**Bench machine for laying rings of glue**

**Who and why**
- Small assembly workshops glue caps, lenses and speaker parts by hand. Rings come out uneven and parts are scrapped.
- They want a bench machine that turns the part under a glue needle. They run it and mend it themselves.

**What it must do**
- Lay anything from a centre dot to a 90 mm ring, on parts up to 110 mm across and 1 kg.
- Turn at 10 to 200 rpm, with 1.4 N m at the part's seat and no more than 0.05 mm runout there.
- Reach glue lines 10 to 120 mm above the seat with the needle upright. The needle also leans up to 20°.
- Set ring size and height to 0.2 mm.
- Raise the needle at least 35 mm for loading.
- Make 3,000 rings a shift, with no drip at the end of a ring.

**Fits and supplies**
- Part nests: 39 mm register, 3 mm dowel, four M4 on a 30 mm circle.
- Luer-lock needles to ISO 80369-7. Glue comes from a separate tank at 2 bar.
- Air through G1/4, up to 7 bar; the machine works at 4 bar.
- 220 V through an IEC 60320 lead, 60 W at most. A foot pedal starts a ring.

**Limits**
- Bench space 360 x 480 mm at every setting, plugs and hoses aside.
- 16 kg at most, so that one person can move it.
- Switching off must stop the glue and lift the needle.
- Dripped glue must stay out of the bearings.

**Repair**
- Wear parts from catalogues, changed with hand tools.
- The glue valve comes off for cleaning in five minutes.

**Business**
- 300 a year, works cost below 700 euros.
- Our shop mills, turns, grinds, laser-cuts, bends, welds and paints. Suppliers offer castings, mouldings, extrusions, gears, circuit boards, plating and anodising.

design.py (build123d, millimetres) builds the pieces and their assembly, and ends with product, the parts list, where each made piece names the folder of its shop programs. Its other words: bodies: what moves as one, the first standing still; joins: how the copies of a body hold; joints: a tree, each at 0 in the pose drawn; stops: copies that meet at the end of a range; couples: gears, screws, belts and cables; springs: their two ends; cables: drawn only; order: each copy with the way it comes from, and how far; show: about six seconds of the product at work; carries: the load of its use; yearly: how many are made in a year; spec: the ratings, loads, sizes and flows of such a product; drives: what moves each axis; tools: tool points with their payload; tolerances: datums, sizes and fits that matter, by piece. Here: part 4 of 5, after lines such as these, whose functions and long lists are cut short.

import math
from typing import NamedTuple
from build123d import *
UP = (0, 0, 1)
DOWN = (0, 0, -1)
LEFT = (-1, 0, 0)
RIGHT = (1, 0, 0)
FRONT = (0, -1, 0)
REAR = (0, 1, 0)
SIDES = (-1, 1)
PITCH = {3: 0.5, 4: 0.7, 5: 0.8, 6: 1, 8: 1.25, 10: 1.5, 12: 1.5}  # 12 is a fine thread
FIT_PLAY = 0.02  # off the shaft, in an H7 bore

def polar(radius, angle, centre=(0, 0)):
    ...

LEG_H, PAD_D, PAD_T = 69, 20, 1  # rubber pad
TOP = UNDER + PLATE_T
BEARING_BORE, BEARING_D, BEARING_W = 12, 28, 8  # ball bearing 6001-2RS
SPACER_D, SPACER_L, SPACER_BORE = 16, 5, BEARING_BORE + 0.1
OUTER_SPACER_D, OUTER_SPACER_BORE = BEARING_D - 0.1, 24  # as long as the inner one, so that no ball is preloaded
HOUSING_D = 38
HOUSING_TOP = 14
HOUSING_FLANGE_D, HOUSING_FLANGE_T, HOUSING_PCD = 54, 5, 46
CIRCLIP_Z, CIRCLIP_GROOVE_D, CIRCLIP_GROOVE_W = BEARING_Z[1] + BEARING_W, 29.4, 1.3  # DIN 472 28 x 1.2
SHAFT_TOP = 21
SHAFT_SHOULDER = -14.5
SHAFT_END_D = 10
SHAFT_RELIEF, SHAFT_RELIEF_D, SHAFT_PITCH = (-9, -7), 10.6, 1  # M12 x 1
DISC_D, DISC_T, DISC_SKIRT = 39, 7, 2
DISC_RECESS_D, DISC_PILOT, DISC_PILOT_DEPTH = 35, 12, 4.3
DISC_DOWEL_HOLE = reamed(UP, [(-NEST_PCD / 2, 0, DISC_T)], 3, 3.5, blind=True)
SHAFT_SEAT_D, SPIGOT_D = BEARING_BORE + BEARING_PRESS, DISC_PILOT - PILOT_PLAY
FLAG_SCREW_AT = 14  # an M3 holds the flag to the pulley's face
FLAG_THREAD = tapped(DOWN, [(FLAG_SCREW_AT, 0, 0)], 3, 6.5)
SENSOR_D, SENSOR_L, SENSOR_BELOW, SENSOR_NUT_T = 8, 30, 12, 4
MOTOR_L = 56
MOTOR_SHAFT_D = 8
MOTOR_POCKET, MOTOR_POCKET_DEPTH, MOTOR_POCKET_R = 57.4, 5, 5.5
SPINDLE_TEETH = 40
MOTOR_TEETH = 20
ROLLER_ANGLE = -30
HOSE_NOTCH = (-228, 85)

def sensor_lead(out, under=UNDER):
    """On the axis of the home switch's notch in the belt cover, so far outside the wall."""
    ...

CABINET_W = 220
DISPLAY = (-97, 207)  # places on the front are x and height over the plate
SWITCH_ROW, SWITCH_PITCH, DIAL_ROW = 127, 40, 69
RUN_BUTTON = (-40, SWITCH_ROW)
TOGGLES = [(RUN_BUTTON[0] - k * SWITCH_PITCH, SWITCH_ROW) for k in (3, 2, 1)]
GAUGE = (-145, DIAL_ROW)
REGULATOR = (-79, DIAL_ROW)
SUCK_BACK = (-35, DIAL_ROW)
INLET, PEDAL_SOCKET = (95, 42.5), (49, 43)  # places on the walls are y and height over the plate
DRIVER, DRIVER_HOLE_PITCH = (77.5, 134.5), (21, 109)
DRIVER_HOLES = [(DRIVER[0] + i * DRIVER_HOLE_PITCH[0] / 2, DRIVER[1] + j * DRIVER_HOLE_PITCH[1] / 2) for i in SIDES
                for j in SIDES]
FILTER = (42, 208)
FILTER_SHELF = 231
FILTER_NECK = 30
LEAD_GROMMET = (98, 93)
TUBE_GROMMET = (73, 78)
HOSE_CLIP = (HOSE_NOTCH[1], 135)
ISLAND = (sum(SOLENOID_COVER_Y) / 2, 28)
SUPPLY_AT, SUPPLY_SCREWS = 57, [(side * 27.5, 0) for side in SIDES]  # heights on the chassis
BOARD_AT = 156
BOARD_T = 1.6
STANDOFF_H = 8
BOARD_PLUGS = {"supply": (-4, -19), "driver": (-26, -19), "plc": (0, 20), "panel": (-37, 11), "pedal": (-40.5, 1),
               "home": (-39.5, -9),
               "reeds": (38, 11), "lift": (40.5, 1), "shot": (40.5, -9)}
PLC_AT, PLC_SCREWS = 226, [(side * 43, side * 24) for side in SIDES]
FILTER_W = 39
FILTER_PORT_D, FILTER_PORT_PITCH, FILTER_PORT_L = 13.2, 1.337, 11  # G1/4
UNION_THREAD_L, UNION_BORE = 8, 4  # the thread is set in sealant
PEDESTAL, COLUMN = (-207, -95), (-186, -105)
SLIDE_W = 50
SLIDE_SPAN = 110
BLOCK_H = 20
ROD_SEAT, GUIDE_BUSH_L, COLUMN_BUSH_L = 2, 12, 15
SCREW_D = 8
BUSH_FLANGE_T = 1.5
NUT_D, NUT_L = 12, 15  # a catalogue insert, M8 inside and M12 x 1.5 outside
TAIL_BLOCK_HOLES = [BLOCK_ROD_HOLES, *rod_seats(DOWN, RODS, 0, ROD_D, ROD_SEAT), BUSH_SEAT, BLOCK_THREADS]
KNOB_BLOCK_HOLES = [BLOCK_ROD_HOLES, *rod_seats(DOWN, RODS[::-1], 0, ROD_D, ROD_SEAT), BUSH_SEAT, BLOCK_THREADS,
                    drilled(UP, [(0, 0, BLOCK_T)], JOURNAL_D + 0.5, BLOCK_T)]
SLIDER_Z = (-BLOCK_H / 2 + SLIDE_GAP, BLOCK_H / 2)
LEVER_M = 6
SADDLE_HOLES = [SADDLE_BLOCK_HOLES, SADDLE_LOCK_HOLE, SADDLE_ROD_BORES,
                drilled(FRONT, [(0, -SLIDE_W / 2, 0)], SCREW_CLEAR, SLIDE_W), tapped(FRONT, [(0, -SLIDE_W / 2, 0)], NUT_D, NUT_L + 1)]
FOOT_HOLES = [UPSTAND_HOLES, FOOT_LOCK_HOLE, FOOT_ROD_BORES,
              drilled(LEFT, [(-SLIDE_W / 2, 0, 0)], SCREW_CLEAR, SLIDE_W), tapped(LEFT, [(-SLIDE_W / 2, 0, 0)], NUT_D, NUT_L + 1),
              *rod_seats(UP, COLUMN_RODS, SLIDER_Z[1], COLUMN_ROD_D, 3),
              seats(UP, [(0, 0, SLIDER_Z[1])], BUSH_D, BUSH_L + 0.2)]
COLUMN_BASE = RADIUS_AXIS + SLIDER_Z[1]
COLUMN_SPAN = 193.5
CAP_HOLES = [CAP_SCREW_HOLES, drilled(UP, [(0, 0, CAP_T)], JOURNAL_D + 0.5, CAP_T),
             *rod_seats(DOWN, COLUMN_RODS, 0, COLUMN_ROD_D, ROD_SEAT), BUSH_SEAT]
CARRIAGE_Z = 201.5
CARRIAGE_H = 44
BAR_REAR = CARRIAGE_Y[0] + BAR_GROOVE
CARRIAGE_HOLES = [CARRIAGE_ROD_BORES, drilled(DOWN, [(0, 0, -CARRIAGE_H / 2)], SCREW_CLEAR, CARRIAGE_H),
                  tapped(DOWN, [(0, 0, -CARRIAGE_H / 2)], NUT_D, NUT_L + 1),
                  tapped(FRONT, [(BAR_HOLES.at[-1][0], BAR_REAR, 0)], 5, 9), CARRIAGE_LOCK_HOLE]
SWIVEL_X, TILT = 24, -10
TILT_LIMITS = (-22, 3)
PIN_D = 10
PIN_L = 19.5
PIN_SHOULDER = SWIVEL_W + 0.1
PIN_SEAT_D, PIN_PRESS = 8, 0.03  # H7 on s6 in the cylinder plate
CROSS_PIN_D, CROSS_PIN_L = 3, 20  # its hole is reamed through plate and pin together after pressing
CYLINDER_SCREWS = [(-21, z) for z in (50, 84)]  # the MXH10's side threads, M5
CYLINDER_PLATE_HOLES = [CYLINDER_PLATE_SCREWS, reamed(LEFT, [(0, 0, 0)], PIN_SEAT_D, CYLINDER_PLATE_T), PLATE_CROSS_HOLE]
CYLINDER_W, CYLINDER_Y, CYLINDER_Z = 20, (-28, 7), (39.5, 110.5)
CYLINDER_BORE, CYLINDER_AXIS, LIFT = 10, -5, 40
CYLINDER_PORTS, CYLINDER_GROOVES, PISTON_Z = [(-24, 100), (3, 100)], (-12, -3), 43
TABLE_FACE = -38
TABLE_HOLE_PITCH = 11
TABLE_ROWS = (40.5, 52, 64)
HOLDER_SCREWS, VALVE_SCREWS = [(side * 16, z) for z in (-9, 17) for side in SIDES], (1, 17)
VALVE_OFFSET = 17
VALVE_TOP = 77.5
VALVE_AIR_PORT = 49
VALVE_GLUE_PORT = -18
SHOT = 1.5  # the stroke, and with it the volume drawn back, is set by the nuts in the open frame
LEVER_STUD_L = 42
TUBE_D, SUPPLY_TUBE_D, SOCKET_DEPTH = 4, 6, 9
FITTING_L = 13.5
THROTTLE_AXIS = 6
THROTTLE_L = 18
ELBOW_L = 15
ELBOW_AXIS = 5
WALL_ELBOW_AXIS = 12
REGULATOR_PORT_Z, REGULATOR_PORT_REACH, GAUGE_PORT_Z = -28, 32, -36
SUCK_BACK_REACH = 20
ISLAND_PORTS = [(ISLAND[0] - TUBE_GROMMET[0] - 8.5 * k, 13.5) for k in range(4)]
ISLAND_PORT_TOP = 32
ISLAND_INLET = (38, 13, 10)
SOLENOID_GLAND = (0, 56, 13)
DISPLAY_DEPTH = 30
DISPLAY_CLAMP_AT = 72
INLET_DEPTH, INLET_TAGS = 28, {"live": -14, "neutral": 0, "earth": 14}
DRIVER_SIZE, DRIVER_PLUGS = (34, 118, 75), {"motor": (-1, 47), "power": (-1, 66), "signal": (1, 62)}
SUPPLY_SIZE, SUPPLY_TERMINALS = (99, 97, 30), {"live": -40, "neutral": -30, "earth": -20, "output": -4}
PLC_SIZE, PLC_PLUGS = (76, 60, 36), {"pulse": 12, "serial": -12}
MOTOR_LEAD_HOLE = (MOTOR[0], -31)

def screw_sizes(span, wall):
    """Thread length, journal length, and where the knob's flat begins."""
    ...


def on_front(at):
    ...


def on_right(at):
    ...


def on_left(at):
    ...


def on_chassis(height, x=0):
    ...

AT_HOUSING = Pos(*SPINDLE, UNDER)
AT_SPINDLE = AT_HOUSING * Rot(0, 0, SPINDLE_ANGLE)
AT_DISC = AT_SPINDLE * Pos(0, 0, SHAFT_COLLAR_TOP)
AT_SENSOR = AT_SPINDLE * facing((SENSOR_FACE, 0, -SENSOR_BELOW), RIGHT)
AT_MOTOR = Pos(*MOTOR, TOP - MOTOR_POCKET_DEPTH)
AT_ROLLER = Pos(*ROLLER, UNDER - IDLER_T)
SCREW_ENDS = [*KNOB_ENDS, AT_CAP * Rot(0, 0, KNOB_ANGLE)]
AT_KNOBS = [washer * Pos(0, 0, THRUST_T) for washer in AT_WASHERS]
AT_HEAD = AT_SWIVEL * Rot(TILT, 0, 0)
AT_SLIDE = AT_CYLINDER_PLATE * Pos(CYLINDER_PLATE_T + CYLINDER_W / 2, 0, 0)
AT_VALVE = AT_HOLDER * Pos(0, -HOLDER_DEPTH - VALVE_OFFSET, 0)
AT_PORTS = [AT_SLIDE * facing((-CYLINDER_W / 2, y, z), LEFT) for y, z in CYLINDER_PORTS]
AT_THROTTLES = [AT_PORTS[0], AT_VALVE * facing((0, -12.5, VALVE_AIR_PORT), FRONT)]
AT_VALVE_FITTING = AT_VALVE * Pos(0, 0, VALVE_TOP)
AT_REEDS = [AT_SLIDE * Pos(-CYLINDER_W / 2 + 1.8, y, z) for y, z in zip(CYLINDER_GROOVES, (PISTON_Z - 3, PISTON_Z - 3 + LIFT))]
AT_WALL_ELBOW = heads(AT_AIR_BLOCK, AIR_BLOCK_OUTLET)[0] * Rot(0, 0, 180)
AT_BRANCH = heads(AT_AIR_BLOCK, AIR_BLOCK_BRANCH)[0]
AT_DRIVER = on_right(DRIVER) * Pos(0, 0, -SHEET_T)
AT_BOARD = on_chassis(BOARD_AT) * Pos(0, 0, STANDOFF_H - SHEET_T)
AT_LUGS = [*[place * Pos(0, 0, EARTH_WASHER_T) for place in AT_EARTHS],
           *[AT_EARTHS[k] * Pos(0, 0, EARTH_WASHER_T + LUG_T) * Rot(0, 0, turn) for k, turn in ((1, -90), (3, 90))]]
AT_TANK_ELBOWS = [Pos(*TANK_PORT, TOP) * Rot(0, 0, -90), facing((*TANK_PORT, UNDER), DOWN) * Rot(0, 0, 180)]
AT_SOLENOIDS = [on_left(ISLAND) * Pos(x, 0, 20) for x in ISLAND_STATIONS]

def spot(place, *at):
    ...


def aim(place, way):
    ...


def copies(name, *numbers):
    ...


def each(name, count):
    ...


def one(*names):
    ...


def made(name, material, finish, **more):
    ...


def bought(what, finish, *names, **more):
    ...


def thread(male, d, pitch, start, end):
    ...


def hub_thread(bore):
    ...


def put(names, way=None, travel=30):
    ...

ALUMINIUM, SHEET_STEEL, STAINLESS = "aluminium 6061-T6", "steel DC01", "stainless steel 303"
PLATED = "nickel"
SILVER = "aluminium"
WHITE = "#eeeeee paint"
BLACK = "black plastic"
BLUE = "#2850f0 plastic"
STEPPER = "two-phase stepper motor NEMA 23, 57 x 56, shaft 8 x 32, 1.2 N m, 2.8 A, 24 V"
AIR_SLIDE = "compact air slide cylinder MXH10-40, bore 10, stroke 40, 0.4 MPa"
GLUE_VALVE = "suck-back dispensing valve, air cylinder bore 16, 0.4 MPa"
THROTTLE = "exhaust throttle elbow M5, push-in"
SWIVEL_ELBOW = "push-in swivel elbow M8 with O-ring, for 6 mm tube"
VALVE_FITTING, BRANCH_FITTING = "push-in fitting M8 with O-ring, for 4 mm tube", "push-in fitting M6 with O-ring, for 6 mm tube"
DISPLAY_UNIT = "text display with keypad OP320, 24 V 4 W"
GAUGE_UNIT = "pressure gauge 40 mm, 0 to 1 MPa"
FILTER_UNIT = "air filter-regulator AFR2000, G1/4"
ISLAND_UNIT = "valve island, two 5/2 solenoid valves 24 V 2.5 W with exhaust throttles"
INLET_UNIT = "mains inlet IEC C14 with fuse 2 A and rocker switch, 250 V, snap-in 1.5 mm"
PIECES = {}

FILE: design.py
for entry in (
    *[made(name, ALUMINIUM, SILVER)
      for name in ("Base plate", "Spindle housing", "Idler block", "Pedestal", "Knob block", "Tail block", "Saddle",
                   "Column foot", "Column back", "Column cap", "Carriage", "Knob", "Cross bar", "Swivel block", "Cylinder plate",
                   "Table plate", "Valve holder", "Air block")],
    made("Leg", ALUMINIUM, "#1aa3dc anodised aluminium"),
    *[made(name, SHEET_STEEL, WHITE)
      for name in ("Belt cover", "Motor cover", "Solenoid cover", "Cabinet shell", "Front panel", "Rear rail", "Roof rail",
                   "Rear panel")],
    made("Chassis", "galvanised steel DX51D", "zinc steel"),
    *[made(name, SHEET_STEEL, "zinc steel") for name in ("Filter bracket", "Home flag", "Sensor bracket")],
    made("Spindle shaft", STAINLESS, "stainless steel",
         threads=[thread(True, BEARING_BORE, SHAFT_PITCH, SHAFT_RELIEF[0], SHAFT_SHOULDER)]),
    made("Filter union", "brass C360", "nickel", threads=[thread(True, FILTER_PORT_D, FILTER_PORT_PITCH, 0, -UNION_THREAD_L)]),
    *[made(name, STAINLESS, "stainless steel") for name in ("Spindle disc", "Bearing spacer", "Outer spacer", "Swivel pin")],
    *[made(name, "steel C45", "blackened steel",
           threads=[thread(True, SCREW_D, PITCH[SCREW_D], 0, -screw_sizes(span, 0)[0])])
      for name, span in (("Slide screw", SLIDE_SPAN), ("Height screw", COLUMN_SPAN))],
    made("Junction board", "FR4", "green"),

    bought(f"FOOT {PAD_D}x{PAD_T}", None, "Foot pad"),
    bought("ISO10642 M6x20", PLATED, "Leg screw"), bought("ISO10642 M4x14", PLATED, "Block screw"),
    bought("ISO10642 M3x10", PLATED, "Disc screw, thread lock"), bought("ISO4762 M3x12", PLATED, "Holder screw, thread lock"),
    bought("ISO4762 M4x10", PLATED, "Motor screw, thread lock", "Table screw, thread lock", "Cabinet screw", "Chassis screw"),
    bought("ISO4762 M4x14", PLATED, "Column screw"),
    bought("ISO4762 M4x16", PLATED, "Idler screw", "Swivel clamp screw"),
    bought("ISO4762 M4x20", PLATED, "Valve screw, thread lock"),
    bought("ISO4762 M4x25", PLATED, "Manifold screw"),
    bought("ISO4762 M5x12", PLATED, "Rod screw", "Bar screw", "Swivel screw, thread lock", "Cylinder screw, thread lock",
           "Bracket screw"),
    bought("ISO4762 M5x16", PLATED, "Pedestal screw", "Column cap screw"),
    bought("ISO7380 M3x4", PLATED, "Supply screw"),
    bought("ISO7380 M3x6", PLATED, "Rear panel screw", "Driver screw", "Chassis top screw", "Board screw", "PLC screw",
           "Flag screw, thread lock"),
    bought("ISO7380 M4x6", PLATED, "Belt cover screw", "Cover screw", "Cover lip screw", "Clip screw", "Home switch screw"),
    bought("ISO7380 M4x8", PLATED, "Earth screw"), bought("ISO7380 M4x10", PLATED, "Housing screw", "Display screw"),
    bought("ISO4026 M3x8", None, "Disc set screw, thread lock"), bought("ISO4026 M6x5", None, "Radius lock screw"),
    bought("ISO4026 M5x12", None, "Height lock screw"),
    bought("ISO4026 M4x6", "blackened steel", "Pulley set screw, thread lock", "Knob set screw, thread lock"),
    bought("ISO4026 M6x6", None, "Gallery plug, thread sealant"),
    bought("ISO4035 M12x1", None, "Spindle nut, thread lock", "Panel nut"), bought("ISO4035 M6x0.75", "chrome", "Toggle nut"),
    bought("ISO4032 M4", None, "Earth nut"), bought("ISO4035 M8x1", PLATED, "Home switch nut"),
    bought("ISO7089 M4", None, "Idler washer"), bought("ISO7089 M5", PLATED, "Bracket washer"),
    bought("ISO2338 5x14", None, "Stop dowel"), bought("ORING 5.5x1.5", None, "Union seal", material="rubber NBR"),
    bought(f"spring pin ISO 8752 {CROSS_PIN_D} x {CROSS_PIN_L}", "blackened steel", "Cross pin", material="spring steel"),
    bought("STUD M4x10", None, "Earth stud"),
    bought("CLINCH M4", None, "Foot clinch nut", "Wall clinch nut", "Chassis clinch nut"),
    bought("CLINCH M3", None, "Rail clinch nut", "PLC clinch nut"),
    bought(f"STANDOFF M3x{STANDOFF_H}", None, "Standoff"),
    bought("BEARING 6001", None, "Bearing inner ring", "Bearing outer ring"),
    bought("circlip DIN 472 28 x 1.2", "blackened steel", "Circlip", material="spring steel", flexible=True),
    bought("serrated lock washer DIN 6798 A4.3", "zinc steel", "Earth washer", material="spring steel"),
    bought("rubber-lined P-clip 12 mm", "zinc steel", "Hose clip", material=SHEET_STEEL),
    bought("crimp ring terminal M4", "zinc steel", "Earth lug", material="copper"),
    bought("long grommet 5.5 x 9.5 x 10", "black rubber", "Motor lead grommet", material="rubber NBR"),
    bought("long grommet 12 x 16 x 10", "black rubber", "Cabinet lead grommet", material="rubber NBR"),
    bought("slit grommet 4 x 8", "black rubber", "Sensor lead grommet", material="rubber NBR"),
    bought("grommet 8 x 12", "black rubber", "Wall grommet", material="rubber NBR"),
    bought("hard-chromed linear shaft 8 g6 x 114, ends tapped M5", "chrome", "Slide rod", material="hardened shaft steel",
           threads=[thread(False, 5, 0.8, 0, -14),
                    thread(False, 5, 0.8, -SLIDE_SPAN - 2 * ROD_SEAT, 14 - SLIDE_SPAN - 2 * ROD_SEAT)]),
    bought("hard-chromed linear shaft 10 g6 x 198, one end tapped M5", "chrome", "Column rod", material="hardened shaft steel",
           threads=[thread(False, 5, 0.8, 0, -14)]),
    bought("wrapped plain bush 8 x 10 x 12", "bronze", "Slide bush", material="phosphor bronze"),
    bought("wrapped plain bush 10 x 12 x 15", "bronze", "Column bush", material="phosphor bronze"),
    bought("sintered flanged bush 6 x 8 x 5.5", "bronze", "Flanged bush", material="sintered bronze"),
    bought("thrust washer 6 x 12 x 1", "bronze", "Thrust washer", material="sintered bronze"),
    bought("brass threaded insert M8, outside M12 x 1.5, 15 long", "brass", "Screw nut, thread lock", material="brass C360",
           threads=[thread(False, SCREW_D, PITCH[SCREW_D], 0, -NUT_L), thread(True, NUT_D, PITCH[NUT_D], 0, -NUT_L)]),
    bought("adjustable clamp lever M6 x 45", "blackened steel", "Clamp lever stud", material="steel C45",
           threads=[thread(True, LEVER_M, PITCH[LEVER_M], 0, LEVER_STUD_L)]),
    bought("adjustable clamp lever M6 x 45", "black paint", "Clamp lever handle", material="zinc"),

    bought(STEPPER, "black paint", "Motor stator", grams=560, material="electrical steel M400-50A"),
    bought(STEPPER, "steel", "Motor rotor", grams=180, material="steel C45"),
    bought(f"timing pulley HTD 3M, {SPINDLE_TEETH} teeth, bore {SHAFT_END_D}, one M3 in its face", SILVER, "Spindle pulley",
           material=ALUMINIUM,
           threads=[hub_thread(SHAFT_END_D), thread(False, 3, 0.5, FLAG_THREAD.at[0], (FLAG_SCREW_AT, 0, FLAG_THREAD.depth))]),
    bought(f"timing pulley HTD 3M, {MOTOR_TEETH} teeth, bore {MOTOR_SHAFT_D}", SILVER, "Motor pulley", material=ALUMINIUM,
           threads=[hub_thread(MOTOR_SHAFT_D)]),
    bought("toothed belt HTD 3M-489, 3 mm pitch, 9 wide", "black rubber", "Belt", material="rubber CR"),
    bought("ball-bearing tension roller 26 x 22, M6 stud", "steel", "Roller stud, thread lock", material="steel C45",
           threads=[thread(True, 6, 1, 0, 9)]),
    bought("ball-bearing tension roller 26 x 22, M6 stud", SILVER, "Tension roller", material=ALUMINIUM),
    bought("inductive proximity sensor M8 x 1, flush, 2 mm reach, 24 V NPN", PLATED, "Home switch", grams=12, material="brass C360",
           threads=[thread(True, SENSOR_D, 1, 0, SENSOR_L)]),

    bought(AIR_SLIDE, SILVER, "Air slide body", grams=125, material=ALUMINIUM,
           threads=[*[thread(False, 5, 0.8, (-CYLINDER_W / 2, y, z), (8 - CYLINDER_W / 2, y, z)) for y, z in CYLINDER_SCREWS],
                    *[thread(False, 5, 0.8, (-CYLINDER_W / 2, y, z), (5 - CYLINDER_W / 2, y, z)) for y, z in CYLINDER_PORTS]]),
    bought(AIR_SLIDE, SILVER, "Air slide table", grams=70, material=ALUMINIUM,
           threads=[thread(False, 4, 0.7, (side * TABLE_HOLE_PITCH / 2, TABLE_FACE, z),
                           (side * TABLE_HOLE_PITCH / 2, TABLE_FACE + 6.5, z)) for side in SIDES for z in TABLE_ROWS]),
    bought("cylinder reed switch 24 V, with its clamp screw", BLACK, "Reed switch", material="PBT-GF30"),
    bought("push-in elbow M5 for 4 mm tube", BLACK, "Cylinder elbow", material="PBT-GF30",
           threads=[thread(True, 5, 0.8, 0, -4.5)]),
    bought("push-in elbow M5 for 4 mm tube", BLUE, "Cylinder elbow collet", material="acetal (POM)"),
    bought(THROTTLE, BLACK, "Throttle body", material="PBT-GF30"),
    bought(THROTTLE, BLUE, "Throttle collet", material="acetal (POM)"),
    bought(THROTTLE, "nickel", "Throttle needle", material="brass C360", threads=[thread(True, 5, 0.8, 0, -4)]),
    bought(GLUE_VALVE, "black paint", "Valve frame", material=ALUMINIUM,
           threads=[thread(False, 4, 0.7, (0, VALVE_OFFSET, z), (0, VALVE_OFFSET - 7.5, z)) for z in VALVE_SCREWS]),
    bought(GLUE_VALVE, "black paint", "Valve cylinder", material=ALUMINIUM,
           threads=[thread(False, 8, 1.25, VALVE_TOP, 69),
                    thread(False, 5, 0.8, (0, -12.5, VALVE_AIR_PORT), (0, -8, VALVE_AIR_PORT))]),
    bought(GLUE_VALVE, "stainless steel", "Valve chamber", material=STAINLESS,
           threads=[thread(False, 8, 1, (10, 0, VALVE_GLUE_PORT), (4, 0, VALVE_GLUE_PORT))]),
    bought(GLUE_VALVE, "stainless steel", "Valve nut", "Valve outlet", "Valve stem", material=STAINLESS),
    bought(GLUE_VALVE, "stainless steel", "Valve spring", material="stainless spring steel 301", grams=1.5),
    bought(GLUE_VALVE, "black rubber", "Piston seal", "Stem packing", material="rubber FKM"),
    bought("tapered Luer lock dispensing tip, 18 gauge", "#e8e6dc plastic", "Dispensing tip", material="PP"),
    bought("glue hose elbow M8 x 1 for 8 mm hose", BLUE, "Glue elbow", material="PP",
           threads=[thread(True, 8, 1, (0, 0, 0), (-5, 0, 0))]),
    bought(VALVE_FITTING, "brass", "Valve fitting", material="brass C360", threads=[thread(True, 8, 1.25, 0, -4.5)]),
    bought(VALVE_FITTING, BLUE, "Valve fitting collet", material="acetal (POM)"),
    bought(BRANCH_FITTING, "nickel", "Branch fitting", material="brass C360", threads=[thread(True, 6, 1, 0, -4.5)]),
    bought(SWIVEL_ELBOW, BLACK, "Wall elbow", "Tank air elbow", material="PBT-GF30"),
    bought(SWIVEL_ELBOW, "nickel", "Elbow stud", material="brass C360", threads=[thread(True, 8, 1.25, 0, -4.5)]),
    *[bought(unit, "black rubber", name, material="rubber NBR") for unit, name in
      ((VALVE_FITTING, "Valve fitting seal"), (BRANCH_FITTING, "Branch fitting seal"), (SWIVEL_ELBOW, "Elbow seal"))],
    bought(FILTER_UNIT, "black paint", "Filter head", grams=170, material="aluminium A380",
           threads=[thread(True, FILTER_NECK, 1.5, FILTER_SHELF - FILTER[1], FILTER_SHELF - FILTER[1] + 10),
                    thread(False, 8, 1, (0, -19.5, 0), (0, -11.5, 0)),
                    *[thread(False, FILTER_PORT_D, FILTER_PORT_PITCH, (side * FILTER_W / 2, 0, 0),
                             (side * (FILTER_W / 2 - FILTER_PORT_L), 0, 0)) for side in SIDES]]),
    bought(FILTER_UNIT, "clear", "Filter bowl", material="PC"),
    bought(FILTER_UNIT, "brass", "Filter element", material="sintered bronze"),
    bought(FILTER_UNIT, "brass", "Filter drain", material="brass C360"),
    bought("panel ring nut M30 x 1.5, red", "#d8282c plastic", "Filter ring nut", material="acetal (POM)",
           threads=[thread(False, 30, 1.5, 0, 7.5)]),
    bought(ISLAND_UNIT, SILVER, "Solenoid manifold", grams=130, material=ALUMINIUM),
    bought(ISLAND_UNIT, "dark grey plastic", "Solenoid valve", grams=110, material="PBT-GF30"),
    bought(GAUGE_UNIT, "chrome", "Panel gauge case", grams=60, material="steel DC01", threads=[thread(True, 39, 1, 0, -12)]),
    bought(GAUGE_UNIT, "black paint", "Filter gauge case", grams=45, material="steel DC01",
           threads=[thread(True, 8, 1, -14, -20)]),
    bought(GAUGE_UNIT, "white paint", "Gauge dial", material="aluminium 5052-H32"),
    bought(GAUGE_UNIT, "black paint", "Gauge pointer", material="aluminium 5052-H32"),
    bought(GAUGE_UNIT, "clear", "Gauge lens", material="PC"),
    bought("panel ring nut M39 x 1", BLACK, "Gauge ring nut", material="acetal (POM)", threads=[thread(False, 39, 1, 0, 6)]),
    bought("panel air regulator AR2000, 0.05 to 0.85 MPa", BLACK, "Pressure regulator", grams=200, material="aluminium A380",
           threads=[thread(True, 30, 1.5, 0, 11)]),
    bought("panel ring nut M30 x 1.5", BLACK, "Regulator ring nut", material="acetal (POM)",
           threads=[thread(False, 30, 1.5, 0, 7)]),
    bought("miniature panel pressure regulator with reverse flow, 0.1 to 0.7 MPa, for 4 mm tube", BLACK, "Suck-back adjuster",
           grams=45, material=ALUMINIUM, threads=[thread(True, 14, 1, -1, 2.5)]),
    bought("panel ring nut M14 x 1", BLACK, "Adjuster ring nut", material="acetal (POM)", threads=[thread(False, 14, 1, 0, 2.5)]),

    bought(DISPLAY_UNIT, "#b4b3aa plastic", "Display case", grams=300, material="ABS",
           threads=[thread(False, 4, 0.7, (side * DISPLAY_CLAMP_AT, 0, -DISPLAY_DEPTH),
                           (side * DISPLAY_CLAMP_AT, 0, 10 - DISPLAY_DEPTH)) for side in SIDES]),
    bought(DISPLAY_UNIT, "#d2d2c4 plastic", "Display keypad", material="PC"),
    bought(DISPLAY_UNIT, "#24601c plastic", "Display screen", material="glass"),
    bought("panel clamp for text display", "zinc steel", "Display clamp", material=SHEET_STEEL),
    bought("toggle switch MTS-102, 24 V 3 A", "chrome", "Toggle switch", grams=6, material="brass C360",
           threads=[thread(True, 6, 0.75, -1, 6)]),
    bought("square push button 12 mm, 24 V 1 A", BLACK, "Run button", material="PA6", threads=[thread(True, 12, 1, 0, -14)]),
    bought("square push button 12 mm, 24 V 1 A", "#10a030 plastic", "Run button cap", material="PC"),
    bought("panel socket GX16, 2 pins, 24 V", "chrome", "Pedal socket", material="zinc", threads=[thread(True, 16, 1, 0, -9)]),
    bought("panel nut M16 x 1", "chrome", "Socket nut", material="zinc", threads=[thread(False, 16, 1, 0, 3)]),
    bought(INLET_UNIT, BLACK, "Mains inlet", grams=30, material="PA6 V0"),
    bought(INLET_UNIT, "#c01818 plastic", "Mains switch rocker", material="PC V0"),
    bought("stepper driver DM542, 24 V 4.2 A, version with 24 V logic inputs", "black paint", "Stepper driver", grams=280,
           material=ALUMINIUM,
           threads=[thread(False, 3, 0.5, (y - DRIVER[0], z - DRIVER[1], 0), (y - DRIVER[0], z - DRIVER[1], -6))
                    for y, z in DRIVER_HOLES]),
    bought("enclosed power supply 230 V to 24 V 3.2 A 75 W", "zinc steel", "Power supply", grams=250,
           material="aluminium 5052-H32", threads=[thread(False, 3, 0.5, (x, y, 0), (x, y, 3.5)) for x, y in SUPPLY_SCREWS]),
    bought("PLC, 8 inputs, 6 transistor outputs, 24 V 3 W", "light grey plastic", "PLC", grams=150, material="ABS V0"),
):
    PIECES.update(entry)

VALVE_PARTS = [*one("Valve frame", "Valve cylinder", "Valve chamber", "Valve outlet", "Valve spring", "Stem packing"),
               *each("Valve nut", 2)]
STEM_PARTS = one("Valve stem", "Piston seal")


def throttle(k):
    return [f"Throttle {part}-{k}" for part in ("body", "needle", "collet")]


def gauge(case, k):
    return [f"{case} gauge case-1", *[f"Gauge {part}-{k}" for part in ("dial", "pointer", "lens")]]


def elbow(body, k):
    return [body, f"Elbow stud-{k}", f"Elbow seal-{k}"]


def handwheel(k):
    return [f"Knob-{k}", f"Knob set screw, thread lock-{k}"]


BODIES = {
    "frame": one("Base plate"),
    "spindle": [*one("Spindle shaft", "Bearing spacer", "Spindle nut, thread lock", "Spindle disc", "Disc set screw, thread lock",
                     "Disc screw, thread lock", "Home flag", "Flag screw, thread lock", "Spindle pulley",
                     "Pulley set screw, thread lock"), *each("Bearing inner ring", 2)],
    "rotor": [*one("Motor rotor", "Motor pulley"), "Pulley set screw, thread lock-2"],
    "roller": one("Tension roller"),
    "depth screw": ["Slide screw-1", *handwheel(1)],
    "saddle": [*one("Saddle", "Screw nut, thread lock", "Clamp lever stud", "Clamp lever handle"), *each("Slide bush", 4),
               "Knob block-2", "Tail block-2", *copies("Block screw", 5, 6, 7, 8),
               *copies("Slide rod", 3, 4), *copies("Rod screw", 3, 4, 7, 8), *copies("Flanged bush", 2, 5), "Thrust washer-2"],
    "radius screw": ["Slide screw-2", *handwheel(2)],
    "column": [*one("Column foot", "Radius lock screw", "Column back", "Column cap"), "Screw nut, thread lock-2",
               *copies("Slide bush", 5, 6, 7, 8), *each("Column screw", 4),
               *each("Column cap screw", 4), *each("Column rod", 2), *copies("Flanged bush", 3, 6), "Thrust washer-3"],
    "height screw": ["Height screw-1", *handwheel(3)],
    "carriage": [*one("Carriage", "Height lock screw", "Cross bar", "Swivel block", "Swivel clamp screw", "Bar screw",
                      "Swivel screw, thread lock"), "Screw nut, thread lock-3", *each("Column bush", 4), *each("Stop dowel", 2)],
    "head": [*one("Swivel pin", "Cylinder plate", "Cross pin", "Air slide body", "Cylinder elbow", "Cylinder elbow collet"),
             *each("Cylinder screw, thread lock", 2), *each("Reed switch", 2), *throttle(1)],
    "table": [*one("Air slide table", "Table plate", "Valve holder", "Dispensing tip", "Glue elbow", "Valve fitting",
                   "Valve fitting collet", "Valve fitting seal"), *each("Table screw, thread lock", 2),
              *each("Holder screw, thread lock", 4), *each("Valve screw, thread lock", 2), *VALVE_PARTS, *throttle(2)],
    "stem": STEM_PARTS,
}

JOINS = [
    *[[f"Foot pad-{k}", f"Leg-{k}", "glue"] for k in range(1, 5)],
    *[[f"Bearing inner ring-{k}", "Spindle shaft-1", "press"] for k in (1, 2)],
    ["Circlip-1", "Spindle housing-1", "snap"],
    *[[f"Slide bush-{k}", "Saddle-1" if k < 5 else "Column foot-1", "press"] for k in range(1, 9)],
    *[[bush, "Carriage-1", "press"] for bush in each("Column bush", 4)],
    *[[f"Flanged bush-{k}", seat, "press"]
      for k, seat in enumerate((*each("Knob block", 2), "Column cap-1", *each("Tail block", 2), "Column foot-1"), 1)],
    *[[dowel, "Swivel block-1", "press"] for dowel in each("Stop dowel", 2)],
    *[[pin, "Cylinder plate-1", "press"] for pin in one("Swivel pin", "Cross pin")],
    *[[switch, "Air slide body-1", "clamp"] for switch in each("Reed switch", 2)],
    ["Dispensing tip-1", "Valve outlet-1", "press"],
    *[[piece, "Cabinet shell-1", "weld"] for piece in ("Front panel-1", "Roof rail-1", *each("Rear rail", 2))],  # spot welds
    *[[nut, "Cabinet shell-1", "press"] for nut in (*each("Foot clinch nut", 4), *each("Wall clinch nut", 4), "Earth stud-2")],
    ["Earth stud-3", "Rear panel-1", "press"],
    *[[f"Rail clinch nut-{k}", f"Rear rail-{1 + (k > 3)}", "press"] for k in range(1, 7)],
    *[[nut, "Roof rail-1", "press"] for nut in copies("Rail clinch nut", 7, 8)],
    *[[piece, "Chassis-1", "press"]
      for piece in (*each("Standoff", 4), *each("PLC clinch nut", 2), *each("Chassis clinch nut", 2), "Earth stud-1")],
    ["Mains inlet-1", "Cabinet shell-1", "snap"], *[[grommet, "Cabinet shell-1", "snap"] for grommet in each("Wall grommet", 2)],
    ["Sensor lead grommet-1", "Belt cover-1", "snap"],
    *[[grommet, "Base plate-1", "snap"] for grommet in one("Motor lead grommet", "Cabinet lead grommet")],
    *[[f"{fitting} collet-1", f"{fitting}-1", "snap"] for fitting in ("Cylinder elbow", "Valve fitting")],
    *[[body, f"Elbow stud-{k}", "snap"] for k, body in enumerate(("Wall elbow-1", *each("Tank air elbow", 2)), 1)],
]

LEAD = PITCH[SCREW_D] / 360
FREE_TRAVEL = (SLIDE_SPAN - SLIDE_W) / 2 - BUSH_FLANGE_T
TRAVELS = {"depth": (PEDESTAL[1] - COLUMN[1] - FREE_TRAVEL, PEDESTAL[1] - COLUMN[1] + FREE_TRAVEL),
           "radius": (PEDESTAL[0] - COLUMN[0] - FREE_TRAVEL, PEDESTAL[0] - COLUMN[0] + FREE_TRAVEL),
           "height": (COLUMN_BASE + BUSH_FLANGE_T + CARRIAGE_H / 2 - CARRIAGE_Z,
                      COLUMN_BASE + COLUMN_SPAN - BUSH_FLANGE_T - CARRIAGE_H / 2 - CARRIAGE_Z)}
HAND_SLIDES = [("depth", "frame", "saddle", REAR, "Slide screw-1", ["Clamp lever stud-1", "Slide rod-2"]),
               ("radius", "saddle", "column", RIGHT, "Slide screw-2", ["Radius lock screw-1", "Slide rod-4"]),
               ("height", "column", "carriage", UP, "Height screw-1", ["Height lock screw-1", "Column rod-1"])]
TILT_RANGE = [limit - TILT for limit in TILT_LIMITS]
HEAD_UP, HEAD_DOWN, HEAD_LEFT, HEAD_RIGHT, HEAD_FRONT, HEAD_REAR = (aim(AT_HEAD, way)
                                                                    for way in (UP, DOWN, LEFT, RIGHT, FRONT, REAR))

JOINTS = [
    {"name": "spindle", "type": "hinge", "on": "frame", "moves": "spindle", "at": spot(AT_HOUSING, 0, 0, 0), "axis": UP},
    {"name": "motor", "type": "hinge", "on": "frame", "moves": "rotor", "at": spot(AT_MOTOR, 0, 0, 0), "axis": UP},
    {"name": "roller", "type": "hinge", "on": "frame", "moves": "roller", "at": spot(AT_ROLLER, 0, 0, 0), "axis": UP},
    *[joint for (name, on, moves, way, _, lock), end in zip(HAND_SLIDES, SCREW_ENDS) for joint in (
        {"name": f"{name} knob", "type": "hinge", "on": on, "moves": f"{name} screw", "at": spot(end, 0, 0, 0),
         "axis": [-v for v in way], "range": [v / LEAD for v in TRAVELS[name]]},
        {"name": name, "type": "slide", "on": on, "moves": moves, "at": spot(end, 0, 0, 0), "axis": way, "range": TRAVELS[name],
         "holds_by": lock})],
    {"name": "tilt", "type": "hinge", "on": "carriage", "moves": "head", "at": spot(AT_HEAD, 0, 0, 0), "axis": HEAD_RIGHT,
     "range": TILT_RANGE, "holds_by": ["Swivel block-1", "Swivel pin-1"]},
    {"name": "lift", "type": "slide", "on": "head", "moves": "table", "at": spot(AT_SLIDE, 0, CYLINDER_AXIS, PISTON_Z),
     "axis": HEAD_UP, "range": [0, LIFT]},
    {"name": "shot", "type": "slide", "on": "table", "moves": "stem", "at": spot(AT_VALVE, 0, 0, 0), "axis": HEAD_DOWN,
     "range": [0, SHOT]},
]
STOPS = [{"joint": joint, "at": at, "between": pair} for joint, ends, pairs in (
    ("depth", TRAVELS["depth"], (["Screw nut, thread lock-1", "Flanged bush-1"], ["Saddle-1", "Flanged bush-4"])),
    ("radius", TRAVELS["radius"], (["Screw nut, thread lock-2", "Flanged bush-2"], ["Column foot-1", "Flanged bush-5"])),
    ("height", TRAVELS["height"], (["Screw nut, thread lock-3", "Flanged bush-6"], ["Carriage-1", "Flanged bush-3"])),
    ("tilt", TILT_RANGE, (["Cylinder plate-1", "Stop dowel-1"], ["Cylinder plate-1", "Stop dowel-2"])),
    ("lift", (0, LIFT), [["Air slide table-1", "Air slide body-1"]] * 2),
    ("shot", (0, SHOT), [["Valve stem-1", "Valve chamber-1"]] * 2)) for at, pair in zip(ends, pairs)]
COUPLES = [
    {"follows": "motor", "drive": "spindle", "between": ["Motor pulley-1", "Spindle pulley-1"], "belt": "Belt-1"},
    {"follows": "roller", "drive": "spindle", "between": ["Tension roller-1", "Spindle pulley-1"], "belt": "Belt-1",
     "crossed": True},
    *[{"follows": name, "drive": f"{name} knob", "ratio": LEAD, "between": [f"Screw nut, thread lock-{k}", screw]}
      for k, (name, _, _, _, screw, _) in enumerate(HAND_SLIDES, 1)],
]


def group(name, *steps):
    return {"group": name, "steps": list(steps)}


def bearing(k):
    return [f"Bearing inner ring-{k}", f"Bearing outer ring-{k}"]


def knob_steps(k, way):
    return [put([f"Thrust washer-{k}"], way), put([f"Knob-{k}"], way),
            put([f"Knob set screw, thread lock-{k}"], aim(AT_KNOBS[k - 1], RIGHT), 15)]


def lead_in(names, *path):
    return {"put": names, "path": [list(move) for move in path]}


def earthed(k, way, *on_top):
    return [put([name], way, 12) for name in (f"Earth washer-{k}", f"Earth lug-{k}", *on_top)]


def slide_steps(k, slider, knob_way, tail_way):
    """Threads a slider onto its rods and screw, and closes both ends."""
    return [
        group(f"knob block {k}", put([f"Knob block-{k}"]), put([f"Flanged bush-{k}"], tail_way, 10)),
        group(f"tail block {k}", put([f"Tail block-{k}"]), put([f"Flanged bush-{k + 3}"], knob_way, 10)),
        group(f"slide {k}", put([slider]), put([f"Slide screw-{k}"], knob_way, 130),
              put(copies("Slide rod", 2 * k - 1, 2 * k), knob_way, 130),
              put([f"@knob block {k}"], knob_way, 40), put(copies("Rod screw", 2 * k - 1, 2 * k), knob_way, 20),
              put([f"@tail block {k}"], tail_way, 20), put(copies("Rod screw", 2 * k + 3, 2 * k + 4), tail_way, 20),
              *knob_steps(k, knob_way))]


ORDER = [
    put(one("Base plate")), put(one("Motor lead grommet", "Cabinet lead grommet"), UP, 15),
    group("shaft", put(one("Spindle shaft")), put(bearing(2), DOWN, 60), put(one("Bearing spacer"), DOWN, 50),
          put(one("Outer spacer"), DOWN, 50), put(bearing(1), DOWN, 50), put(one("Spindle nut, thread lock"), DOWN, 40)),
    group("spindle", put(one("Spindle housing")), put(["@shaft"], UP, 60), put(one("Circlip"), UP, 15)),
    put(["@spindle"], DOWN, 40), put(each("Housing screw", 4), DOWN, 20), put(one("Spindle disc"), UP, 15),
    put(one("Disc screw, thread lock"), UP, 15), put(one("Disc set screw, thread lock"), aim(AT_DISC, RIGHT), 20),
    group("pulley", put(one("Spindle pulley")), put(one("Home flag"), UP, 10), put(one("Flag screw, thread lock"), UP, 15)),
    put(["@pulley"], DOWN),
    put(["Pulley set screw, thread lock-1"], aim(AT_SPINDLE, RIGHT), 12),
    group("home switch", put(one("Sensor bracket")), put(one("Home switch"), aim(AT_SENSOR, UP), 20),
          put(["Home switch nut-1"], aim(AT_SENSOR, DOWN), 20), put(["Home switch nut-2"], aim(AT_SENSOR, UP), 20)),
    put(["@home switch"], DOWN), put(each("Home switch screw", 2), DOWN),
    put(one("Motor stator", "Motor rotor"), UP, 50), put(each("Motor screw, thread lock", 4), UP, 65),
    put(one("Motor pulley"), DOWN),
    put(["Pulley set screw, thread lock-2"], RIGHT, 12),
    group("tensioner", put(one("Idler block")), put(one("Roller stud, thread lock", "Tension roller"), DOWN, 15)),
    {"put": one("Belt"), "in_place": "wound"},  # an endless belt, looped on slack with the motor's pulley
    lead_in(["@tensioner"], (*polar(10, ROLLER_ANGLE), 0), (0, 0, -40)), put(each("Idler washer", 2), DOWN),
    put(each("Idler screw", 2), DOWN),

    group("saddle", put(one("Saddle")), put(["Screw nut, thread lock-1", *copies("Slide bush", 1, 2)], FRONT, 20),
          put(copies("Slide bush", 3, 4), REAR, 20)),
    group("foot", put(one("Column foot")), put(["Screw nut, thread lock-2", *copies("Slide bush", 5, 6)], LEFT, 20),
          put(copies("Slide bush", 7, 8), RIGHT, 20),
          put(["Flanged bush-6"], UP, 10), put(one("Radius lock screw"), FRONT, 10)),
    *slide_steps(2, "@foot", LEFT, RIGHT),
    group("cross slide", put(["@saddle"]), put(["@slide 2"], UP, 10), put(copies("Block screw", 5, 6, 7, 8), DOWN, 20)),
    *slide_steps(1, "@cross slide", FRONT, REAR),
    group("carriage", put(one("Carriage")), put(["Screw nut, thread lock-3", *copies("Column bush", 1, 2)], DOWN, 20),
          put(copies("Column bush", 3, 4), UP, 20),
          put(one("Height screw"), UP, 100), put(each("Column rod", 2), UP, 100), put(one("Height lock screw"), LEFT, 15)),
    group("cap", put(one("Column cap")), put(["Flanged bush-3"], DOWN, 10)),
    group("stage", put(one("Pedestal")), put(["@slide 1"], UP, 30), put(each("Block screw", 4), DOWN, 20),
          put(one("Clamp lever stud", "Clamp lever handle"), RIGHT, 50),
          put(one("Column back"), UP, 40), put(each("Column screw", 4), REAR, 20), put(["@carriage"], UP, 210),
          put(["@cap"], UP, 40), put(each("Column cap screw", 4), UP, 20), *knob_steps(3, UP)),
    put(["@stage"], UP, 20), put(each("Pedestal screw", 4), DOWN, 20),

    group("valve", put(VALVE_PARTS + STEM_PARTS), put(one("Dispensing tip"), HEAD_DOWN, 10),
          put(one("Glue elbow"), HEAD_RIGHT, 10),
          put(one("Valve fitting", "Valve fitting collet", "Valve fitting seal"), HEAD_UP, 10),
          put(throttle(2), HEAD_FRONT, 10),
          put(one("Valve holder"), HEAD_REAR, 10), put(each("Valve screw, thread lock", 2), HEAD_REAR, 45)),
    group("air slide", put(one("Air slide body", "Air slide table")), put(each("Reed switch", 2), HEAD_UP, 80),
          put(one("Table plate"), HEAD_FRONT, 10), put(each("Table screw, thread lock", 2), HEAD_FRONT, 15),
          put(["@valve"], HEAD_FRONT, 10), put(each("Holder screw, thread lock", 4), HEAD_REAR, 20),
          put(throttle(1), HEAD_LEFT, 10), put(one("Cylinder elbow", "Cylinder elbow collet"), HEAD_LEFT, 10)),
    group("swivel", put(one("Swivel block")), put(each("Stop dowel", 2), HEAD_RIGHT, 15), put(one("Swivel pin"), HEAD_LEFT, 25),
          put(one("Cylinder plate"), HEAD_RIGHT, 15), put(one("Cross pin"), HEAD_FRONT, 25), put(one("Swivel clamp screw"), UP, 20),
          put(one("Cross bar"), REAR, 10), put(one("Swivel screw, thread lock"), REAR, 20),
          put(["@air slide"], HEAD_RIGHT, 40), put(each("Cylinder screw, thread lock", 2), HEAD_LEFT, 20)),

    group("chassis", put(one("Chassis")), put([*each("Standoff", 4), *each("PLC clinch nut", 2), "Earth stud-1"], FRONT, 15),
          put(each("Chassis clinch nut", 2), UP, 10), *earthed(1, REAR, "Earth nut-1"),
          put(one("Power supply", "Junction board", "PLC"), REAR, 20), put(each("Supply screw", 2), FRONT, 15),
          put(each("Board screw", 4) + each("PLC screw", 2), REAR, 15)),
    *[group(f"rail {k}", put([f"Rear rail-{k}"]), put(copies("Rail clinch nut", 3 * k - 2, 3 * k - 1, 3 * k), FRONT, 10))
      for k in (1, 2)],
    group("roof rail", put(one("Roof rail")), put(copies("Rail clinch nut", 7, 8), FRONT, 10)),
    group("air block", put(one("Air block")), put(one("Gallery plug, thread sealant"), REAR, 10),
          put(one("Branch fitting", "Branch fitting seal"), DOWN, 10)),
    group("union", put(one("Filter union")), put(one("Union seal"), RIGHT, 10)),
    group("filter", put(one("Filter head", "Filter bowl", "Filter drain", "Filter element")), put(["@union"], RIGHT, 15),
          put(one("Filter bracket"), UP, 45), put(one("Filter ring nut"), UP, 40), put(gauge("Filter", 2), FRONT, 10)),
    group("cabinet", put(one("Cabinet shell")), put(each("Wall clinch nut", 4), RIGHT, 10),
          put(each("Foot clinch nut", 4), UP, 10),
          put(["Earth stud-2"], DOWN, 15), put(one("Front panel"), FRONT, 20), put(["@roof rail"], REAR, 80),
          put(["@rail 1", "@rail 2"], REAR, 20),
          *earthed(2, UP, "Earth lug-5", "Earth nut-2"),
          put(one("Display case", "Display keypad", "Display screen"), FRONT, 50),
          *[lead_in([f"Display clamp-{k}"], (0, 40, 0), (side * 20, 0, 0), (0, 90, 0)) for k, side in zip((1, 2), SIDES)],
          put(each("Display screw", 2), REAR, 110),
          lead_in(each("Toggle switch", 3), (0, 7.4, 0), (0, 10, 2), (0, 130, 0)),
          lead_in(each("Toggle nut", 3), (0, -6.2, 0), (0, -12, -2)),
          put(one("Run button", "Run button cap"), FRONT, 30), put(one("Panel nut"), REAR, 25),
          put(gauge("Panel", 1), FRONT, 50), put(one("Gauge ring nut"), REAR, 45),
          put(one("Pressure regulator"), REAR, 45), put(one("Regulator ring nut"), FRONT, 45),
          put(one("Suck-back adjuster"), REAR, 15), put(one("Adjuster ring nut"), FRONT, 15),
          put(one("Pedal socket"), RIGHT, 20), put(one("Socket nut"), LEFT, 15),
          put(one("Mains inlet", "Mains switch rocker"), RIGHT, 35),
          put(one("Stepper driver"), LEFT, 20), put(each("Driver screw", 4), RIGHT, 15),
          lead_in(["@air block"], (4, 0, 0), (0, 20, 0), (16, 0, 0), (0, 100, 0)),
          put(["@filter"], LEFT, 20), put(each("Bracket washer", 2), LEFT, 60), put(each("Bracket screw", 2), LEFT, 60),
          put(elbow("Wall elbow-1", 1), LEFT, 10), put(each("Wall grommet", 2), LEFT, 10),
          put(["Solenoid manifold-1", *each("Solenoid valve", 2)], LEFT, 10), put(each("Manifold screw", 2), LEFT, 35),
          put(one("Hose clip"), LEFT, 10), put(one("Clip screw"), LEFT, 15)),
    put(each("Leg", 4), DOWN, 10), put(each("Leg screw", 4), UP, 25), put(each("Foot pad", 4), DOWN, 5),
    *earthed(4, UP, "Earth lug-6", "Earth screw-1"), put(elbow("Tank air elbow-1", 2), UP, 10),
    put(elbow("Tank air elbow-2", 3), DOWN, 10),
    put(["@cabinet"], UP, 280), put(each("Cabinet screw", 4), DOWN, 15),

    put(["@chassis"], REAR, 90), put(each("Chassis screw", 2), DOWN, 15), put(each("Chassis top screw", 2), REAR, 15),
    put(one("Motor cover"), FRONT, 80), put(each("Cover screw", 2), UP, 15),
    put(one("Solenoid cover"), LEFT, 60), put(copies("Cover screw", 3, 4), UP, 15), put(one("Cover lip screw"), LEFT, 15),
    put(["@swivel"], FRONT, 20), put(one("Bar screw"), FRONT, 20),
    group("rear panel", put(one("Rear panel")), put(["Earth stud-3"], REAR, 15), *earthed(3, FRONT, "Earth nut-3")),
    put(["@rear panel"], REAR, 25), put(each("Rear panel screw", 6), REAR, 15),
    group("belt cover", put(one("Belt cover")), put(one("Sensor lead grommet"), sensor_lead(1) - sensor_lead(0), 10)),
    put(["@belt cover"], DOWN, 45), put(each("Belt cover screw", 4), DOWN, 15),
]


def on_body(point):
    return (point[0], Vector(point[1])) if isinstance(point[0], str) else ("frame", Vector(point))


def cable(d, finish, stations):
    return {"d": d, "finish": finish,
            "through": [[body, [round(v, 2) for v in at], [round(v, 3) for v in way]] for body, at, way in stations]}


def free(*points):
    """A free curve through the points."""
    bodies, places = zip(*map(on_body, points))
    runs = [b - a for a, b in zip(places, places[1:])]
    ways = [runs[0], *[a / a.dot(a) + b / b.dot(b) for a, b in zip(runs, runs[1:])], runs[-1]]
    return [(body, at, way.normalized()) for body, at, way in zip(bodies, places, ways)]


def cornered(d, *corners):
    """Straight from corner to corner, and bent round each."""
    places = [Vector(corner) for corner in corners]
    runs = [(b - a).normalized() for a, b in zip(places, places[1:])]
    stations = [("frame", places[0], runs[0])]
    for corner, before, after in zip(places[1:], runs, runs[1:]):
        tangent = BEND * d * math.tan(math.radians(before.get_angle(after) / 2))
        middle = corner + (after - before).normalized() * (math.hypot(BEND * d, tangent) - BEND * d)
        stations += [("frame", corner - before * tangent, before), ("frame", middle, (before + after).normalized()),
                     ("frame", corner + after * tangent, after)]
    return [*stations, ("frame", places[-1], runs[-1])]


def hose(d, finish, *points):
    return cable(d, finish, free(*points))


def laid(d, finish, *corners):
    return cable(d, finish, cornered(d, *corners))


def hung_and_laid(d, finish, points, corners):
    """It hangs in a free curve through the points, and is laid on from the last of them."""
    return cable(d, finish, free(*points)[:-1] + cornered(d, on_body(points[-1])[1], *corners))


def socket(place, mouth, way, straight, inside=0):
    """Where a lead ends, and the point straight out from there."""
    return [spot(place, *(Vector(mouth) + Vector(way) * reach)) for reach in (-inside, straight)]


def plug(name, straight, pin=0):
    return socket(AT_BOARD, (BOARD_PLUGS[name][0] + pin, BOARD_PLUGS[name][1], BOARD_T + PLUG_H), UP, straight)


def supply_terminal(name, straight, pin=0):
    return socket(on_chassis(SUPPLY_AT), (SUPPLY_TERMINALS[name] + pin, SUPPLY_SIZE[1] / 2, 16), REAR, straight)


def inlet_tag(name, straight):
    return socket(on_right(INLET), (0, INLET_TAGS[name], -INLET_DEPTH), DOWN, straight)


def driver_plug(name, straight, pin=0):
    end, out = DRIVER_PLUGS[name]
    return socket(AT_DRIVER, (-7, end * (DRIVER_SIZE[1] / 2 + 8), pin - out), (0, end, 0), straight)


def plc_plug(name, straight):
    return socket(on_chassis(PLC_AT), (-PLC_SIZE[0] / 2 - 6, PLC_PLUGS[name], 27), LEFT, straight)


def earth_lug(k, straight=9):
    return socket(AT_LUGS[k - 1], (0, -14, 1.75), FRONT, straight)


def switch_tag(at, tag, depth=18):
    return socket(on_front(at), (0, tag, -depth), DOWN, 31 - depth)


def panel_port(at, reach, way, straight):
    return socket(on_front(at), Vector(way) * reach + Vector(0, 0, REGULATOR_PORT_Z), way, straight, SOCKET_DEPTH)


def push_in(body, place, mouth, way):
    return [(body, spot(place, *(Vector(mouth) + Vector(way) * reach))) for reach in (-SOCKET_DEPTH, -1, 3)]


def island_port(k, straight=20):
    return socket(on_left(ISLAND), (ISLAND_PORTS[k][0], ISLAND_PORT_TOP, ISLAND_PORTS[k][1]), REAR, straight, SOCKET_DEPTH)


def beside(points, *shift):
    return [(body, at + Vector(shift)) for body, at in map(on_body, points)]


BEND = 3.2  # least radius, in diameters
PLUG_H = 7
WIRE_D = 1.8  # 0.75 mm2
PAIR_D = 3  # 2 x 0.25 mm2
THREE_CORE_D = 3.5  # 3 x 0.25 mm2
AIR_TUBE, SHEATH, GREY = "#2850f0 plastic", "black rubber", "grey plastic"
LIVE = "brown plastic"
NEUTRAL = "blue plastic"
EARTH = "green and yellow plastic"
PLUS = "red plastic"
MINUS = "black plastic"
VALVE_RUN = [("table", (-134, -227, 342)), ("table", (-118, -218, 376)), ("carriage", (-95, -156, 429))]
CYLINDER_RUN = [("head", (-144.5, -138, 345)), ("head", (-134.5, -132, 366)), ("carriage", (-98, -101, 428))]
VALVE_TAIL = [("table", spot(AT_THROTTLES[1], x, THROTTLE_L + reach, THROTTLE_AXIS - lean))
              for x, reach, lean in ((0.5, 14, 0.5), (3, 34, 5))]
REAR_RUN = [(-87, -16, 485), (-106, 20, 491), (-145, 34, 467), (-191, 54, 407), (-227.5, 89, 338), (-229, 87, 270),
            (*HOSE_NOTCH, TOP + HOSE_CLIP[1] + 22), (*HOSE_NOTCH, TOP + HOSE_CLIP[1] + 8), (*HOSE_NOTCH, 198)]
LEADS_Z, TUBES_Y, TUBES_Z = TOP + LEAD_GROMMET[1], TUBE_GROMMET[0], [TOP + TUBE_GROMMET[1] + side * TUBE_D / 2 for side in SIDES]
THROUGH_WALL = [(-CABINET_W + reach, LEAD_GROMMET[0], LEADS_Z) for reach in (-13, 13)]
PAST_CHASSIS = [[(-205.5, y, z) for y in (TUBES_Y, 43)] for z in TUBES_Z]

# Supply rails
#   mains, 220 V 0.5 A: inlet with 2 A fuse and rocker in the live core, to the power supply; the rocker is the only stop:
#     it takes power off the motor and both solenoids, and the air then shuts the glue valve and lifts the head
#   earth: from the inlet to the power supply and chassis, and to the shell, the plate and the rear panel
#   24 V, 3.2 A: power supply to the junction board (fuse 3.15 A), and on to driver, PLC, display, home switch and solenoids
#   air, 0.4 MPa: filter to air block, and on to the valve island and to the panel regulator for the glue tank
# Each lead fits one header of the junction board only: supply JST NV, driver VH, lift and shot solenoids XA with 2 and 3 ways;
#   pedal, home switch, reed switches, panel and PLC XH with 2, 3, 4, 5 and 12 ways
# Motor, 2.8 A a phase: stepper driver, four-core motor cable; step, direction and enable come from PLC outputs Y0 to Y2,
#   into the driver's 24 V inputs, 10 mA each
# Lift and shot solenoids, 0.1 A each: PLC outputs Y3 and Y4, pairs from the board's lift and shot plugs, a diode across each
# Three toggles and run button: inputs X0 to X3, five-core harness to the right toggle, three cores on to the middle one,
#   pairs to the left one and to the button; pedal socket: X4, a pair; home switch: X5, three-core lead
# Reed switches, head up and head down: X6 and X7, pairs in the hose wrap; display: serial cable with 24 V from the PLC
# The glue valve's closing line runs through the panel's suck-back regulator: its pressure sets how sharply the stem draws
#   the drop back, and the stroke nuts set how much
# Glue tank, glue hose and pedal stand beside the machine, and are left out
CABLES = [
    cable(9.5, BLACK, free(*VALVE_RUN, *REAR_RUN)[:5]),
    hose(6.5, BLACK, *VALVE_TAIL, *beside(VALVE_RUN[:2], -1.4, -1.4, 0)),
    cable(8.5, BLACK, free(*CYLINDER_RUN, *REAR_RUN)[:5]),
    hose(12, BLACK, *REAR_RUN[1:]),
    hung_and_laid(TUBE_D, AIR_TUBE,
                  push_in("table", AT_THROTTLES[1], (0, THROTTLE_L, THROTTLE_AXIS), REAR) + VALVE_TAIL
                  + beside(VALVE_RUN + REAR_RUN, 1.4, -1.4, 0),
                  [*[(-235, TUBES_Y, TUBES_Z[1] + rise) for rise in (18, 0)], *PAST_CHASSIS[1], (-172, 43, 186), (-62, 43, 186),
                   *panel_port(SUCK_BACK, SUCK_BACK_REACH, REAR, 17)[::-1]]),
    laid(TUBE_D, AIR_TUBE, *island_port(0, TUBES_Z[0] - island_port(0, 0)[1][2]), *PAST_CHASSIS[0], (-190, 18, 118),
         (-160, 14, 108), (-62, 14, 108), *panel_port(SUCK_BACK, SUCK_BACK_REACH, FRONT, 21)[::-1]),
    *[hung_and_laid(TUBE_D, AIR_TUBE, start + beside(run + REAR_RUN, *shift, 0), island_port(k)[::-1])
      for start, run, shift, k in (
          (push_in("table", AT_VALVE_FITTING, (0, 0, FITTING_L), UP), VALVE_RUN, (-1.4, 1.4), 1),
          (push_in("head", AT_PORTS[0], (0, THROTTLE_L, THROTTLE_AXIS), REAR), CYLINDER_RUN, (-1.2, -1.6), 2),
          (push_in("head", AT_PORTS[1], (0, ELBOW_L, ELBOW_AXIS), REAR), CYLINDER_RUN, (-0.8, 1.6), 3))],
    *[hung_and_laid(PAIR_D, SHEATH,
                    [*[("head", spot(reed, 0, 0, z)) for z in (20, 18 + rise, 23 + rise)],
                     *beside(CYLINDER_RUN + REAR_RUN, 2, side, 0)],
                    [*[Vector(at) + Vector(0, side * 1.5, -1.5) for at in THROUGH_WALL],
                     (-207, 88, 200), (-207, 88, TOP + BOARD_AT + BOARD_PLUGS["reeds"][1]),
                     *plug("reeds", 13.6, side * 2.5)[::-1]])
      for side, reed, rise in zip(SIDES, AT_REEDS, (12 + LIFT, 12))],

    hose(SUPPLY_TUBE_D, AIR_TUBE, *push_in("frame", AT_WALL_ELBOW, (0, ELBOW_L, WALL_ELBOW_AXIS), REAR), (-226.5, 60, 268),
         (-231, 30, 242), (-242, 15, 214), (-239, 21, 186), (-231, 41, 164),
         *push_in("frame", on_left(ISLAND) * Pos(ISLAND_INLET), (0, ELBOW_L, 0), REAR)[::-1]),
    laid(SUPPLY_TUBE_D, AIR_TUBE, *socket(AT_BRANCH, (0, 0, FITTING_L), UP, 14, SOCKET_DEPTH), (-209, 36, 200),
         *panel_port(REGULATOR, REGULATOR_PORT_REACH, REAR, 20)[::-1]),
    laid(SUPPLY_TUBE_D, AIR_TUBE,
         *panel_port(REGULATOR, REGULATOR_PORT_REACH, FRONT, DIAL_ROW - REGULATOR_PORT_REACH - WALL_ELBOW_AXIS),
         spot(AT_TANK_ELBOWS[0], 0, ELBOW_L - SOCKET_DEPTH, WALL_ELBOW_AXIS)),
    laid(TUBE_D, AIR_TUBE, spot(on_front(REGULATOR), SOCKET_DEPTH - REGULATOR_PORT_REACH, 0, GAUGE_PORT_Z),
         spot(on_front(GAUGE), 5, 0, GAUGE_PORT_Z)),

    *[laid(WIRE_D, colour, *inlet_tag(core, 20), (x, 96, 150), (x, 96, 198), *supply_terminal(core, 12.5)[::-1])
      for core, colour, x in (("live", LIVE, -106), ("neutral", NEUTRAL, -116), ("earth", EARTH, -126))],
    laid(WIRE_D, EARTH, *inlet_tag("earth", 7), (-35, 108, 122), *earth_lug(5)[::-1]),
    laid(WIRE_D, EARTH, *earth_lug(2), *earth_lug(6)[::-1]),
    laid(WIRE_D, EARTH, *earth_lug(4, 7), (-68, 108, 130), *earth_lug(3)[::-1]),
    laid(WIRE_D, EARTH, *supply_terminal("earth", 8, 2), (-150, 63, 198), *earth_lug(1)[::-1]),
    *[laid(WIRE_D, colour, *supply_terminal("output", 12.5, pin), (-142 - pin, 96, 198), *plug("supply", 21.5, pin)[::-1])
      for colour, pin in ((PLUS, -2), (MINUS, 2))],
    *[laid(WIRE_D, colour, *plug("driver", 16 + pin, pin), (-86 - pin, 90 + pin, 217), (-86 - pin, 80, 133),
           *driver_plug("power", 14, pin)[::-1]) for colour, pin in ((PLUS, -2), (MINUS, 2))],
    laid(3.2, GREY, *plug("plc", 11.6), spot(on_chassis(PLC_AT), 0, -PLC_SIZE[1] / 2 - 6, 27)),
    laid(4, GREY, *plc_plug("pulse", 24), *driver_plug("signal", 36)[::-1]),
    laid(4, SHEATH, *plc_plug("serial", 17), *socket(on_front(DISPLAY), (12, -24, -DISPLAY_DEPTH - 8), DOWN, 22)[::-1]),
    laid(5, GREY, (*MOTOR_LEAD_HOLE, TOP - MOTOR_POCKET_DEPTH + MOTOR_L - 11), (*MOTOR_LEAD_HOLE, 53), (-46, 42, 53),
         (-46, 42, 98), *driver_plug("motor", 20)[::-1]),
    laid(THREE_CORE_D, SHEATH, *socket(AT_SENSOR, (0, 0, SENSOR_L), UP, 13), sensor_lead(-14), sensor_lead(12),
         (-51, 42, 58), (-51, 42, 98), (-84, 66, 118), (-84, 102, 190), (-92, 104, 222), *plug("home", 16)[::-1]),
    laid(PAIR_D, SHEATH, *socket(on_right(PEDAL_SOCKET), (0, 0, -14), DOWN, 12), (-81, 53, 123), (-81, 53, 237), (-81, 88, 237),
         *plug("pedal", 13.6)[::-1]),
    laid(4, SHEATH, *plug("panel", 13), (-83, 87.4, 247), (-83, 44, 240), *switch_tag(TOGGLES[2], 3)[::-1]),
    *[laid(d, SHEATH, *switch_tag(a, tag), *switch_tag(b, tag, depth)[::-1])
      for d, a, b, tag, depth in ((THREE_CORE_D, *TOGGLES[1:], 2, 18), (PAIR_D, *TOGGLES[:2], -2, 18),
                                  (PAIR_D, TOGGLES[2], RUN_BUTTON, -2, 21))],
    *[laid(PAIR_D, SHEATH, *socket(place, SOLENOID_GLAND, REAR, 11), *beside_grommet, (-207, 92, 205), *plug(name, 17)[::-1])
      for name, place, beside_grommet in zip(("lift", "shot"), AT_SOLENOIDS,
                                             [[Vector(at) + Vector(0, side * 1.5, 1.5) for at in THROUGH_WALL]
                                              for side in (1, -1)])],
]


def held_close(datum, *features):
    """Each feature is a point on its axis, its diameter and its band."""
    return {"general": "ISO 2768-mK", "datums": [list(datum)],
            "features": [{"at": list(at), "d": d, "size": band, "position": 0.03, "ra": 0.8} for at, d, band in features]}


def fitted_bores(*tables):
    return [(Vector(at) - Vector(holes.way) * holes.depth / 4, holes.d, "H7")
            for holes in tables if holes.kind in ("seat", "ream") and not holes.stretch for at in holes.at]


TOLERANCES = {
    "Spindle housing": held_close((HOUSING_PCD / 2, 0, 0), ((0, 0, 0), BEARING_D, "H7"),
                                  ((0, 0, HOUSING_TOP / 2), HOUSING_D - FIT_PLAY, "h7")),
    "Spindle shaft": held_close((SPACER_D / 2 - 1, 0, CIRCLIP_Z), ((0, 0, 0), SHAFT_SEAT_D, "js5"),
                                ((0, 0, SHAFT_TOP - 2), SPIGOT_D, "h5")),
    "Spindle disc": held_close((0, DISC_PILOT, 0), ((0, 0, 1), DISC_PILOT, "H7"), ((0, 0, DISC_T - 2), DISC_D, "h7"),
                               *fitted_bores(DISC_DOWEL_HOLE)),
    **{name: {"general": "ISO 2768-mK", "datums": [[r, 0, 0]], "features": [{"at": [r, 0, SPACER_L], "place": 0.02}]}
       for name, r in (("Bearing spacer", SPACER_D / 2 - 1), ("Outer spacer", OUTER_SPACER_D / 2 - 1))},
    **{name: held_close((0, BLOCK_H / 2 - 2, 0), *fitted_bores(*tables))
       for name, tables in (("Knob block", KNOB_BLOCK_HOLES), ("Tail block", TAIL_BLOCK_HOLES), ("Column cap", CAP_HOLES))},
    "Saddle": held_close((0, 0, SLIDER_Z[1]), *fitted_bores(*SADDLE_HOLES)),
    "Column foot": held_close((0, SLIDE_W / 3, SLIDER_Z[1]), *fitted_bores(*FOOT_HOLES)),
    "Carriage": held_close((0, BAR_REAR, 0), *fitted_bores(*CARRIAGE_HOLES)),
    "Swivel pin": held_close((PIN_D / 2 - 0.5, 0, PIN_SHOULDER), ((0, 0, PIN_L - 2), PIN_SEAT_D + PIN_PRESS, "js6"),
                             ((0, 0, PIN_SHOULDER / 2), PIN_D - FIT_PLAY, "h7")),
    "Cylinder plate": held_close((0, 0, PIN_D), *fitted_bores(*CYLINDER_PLATE_HOLES)),
    "together": [["Swivel pin", "Cylinder plate"]],
}
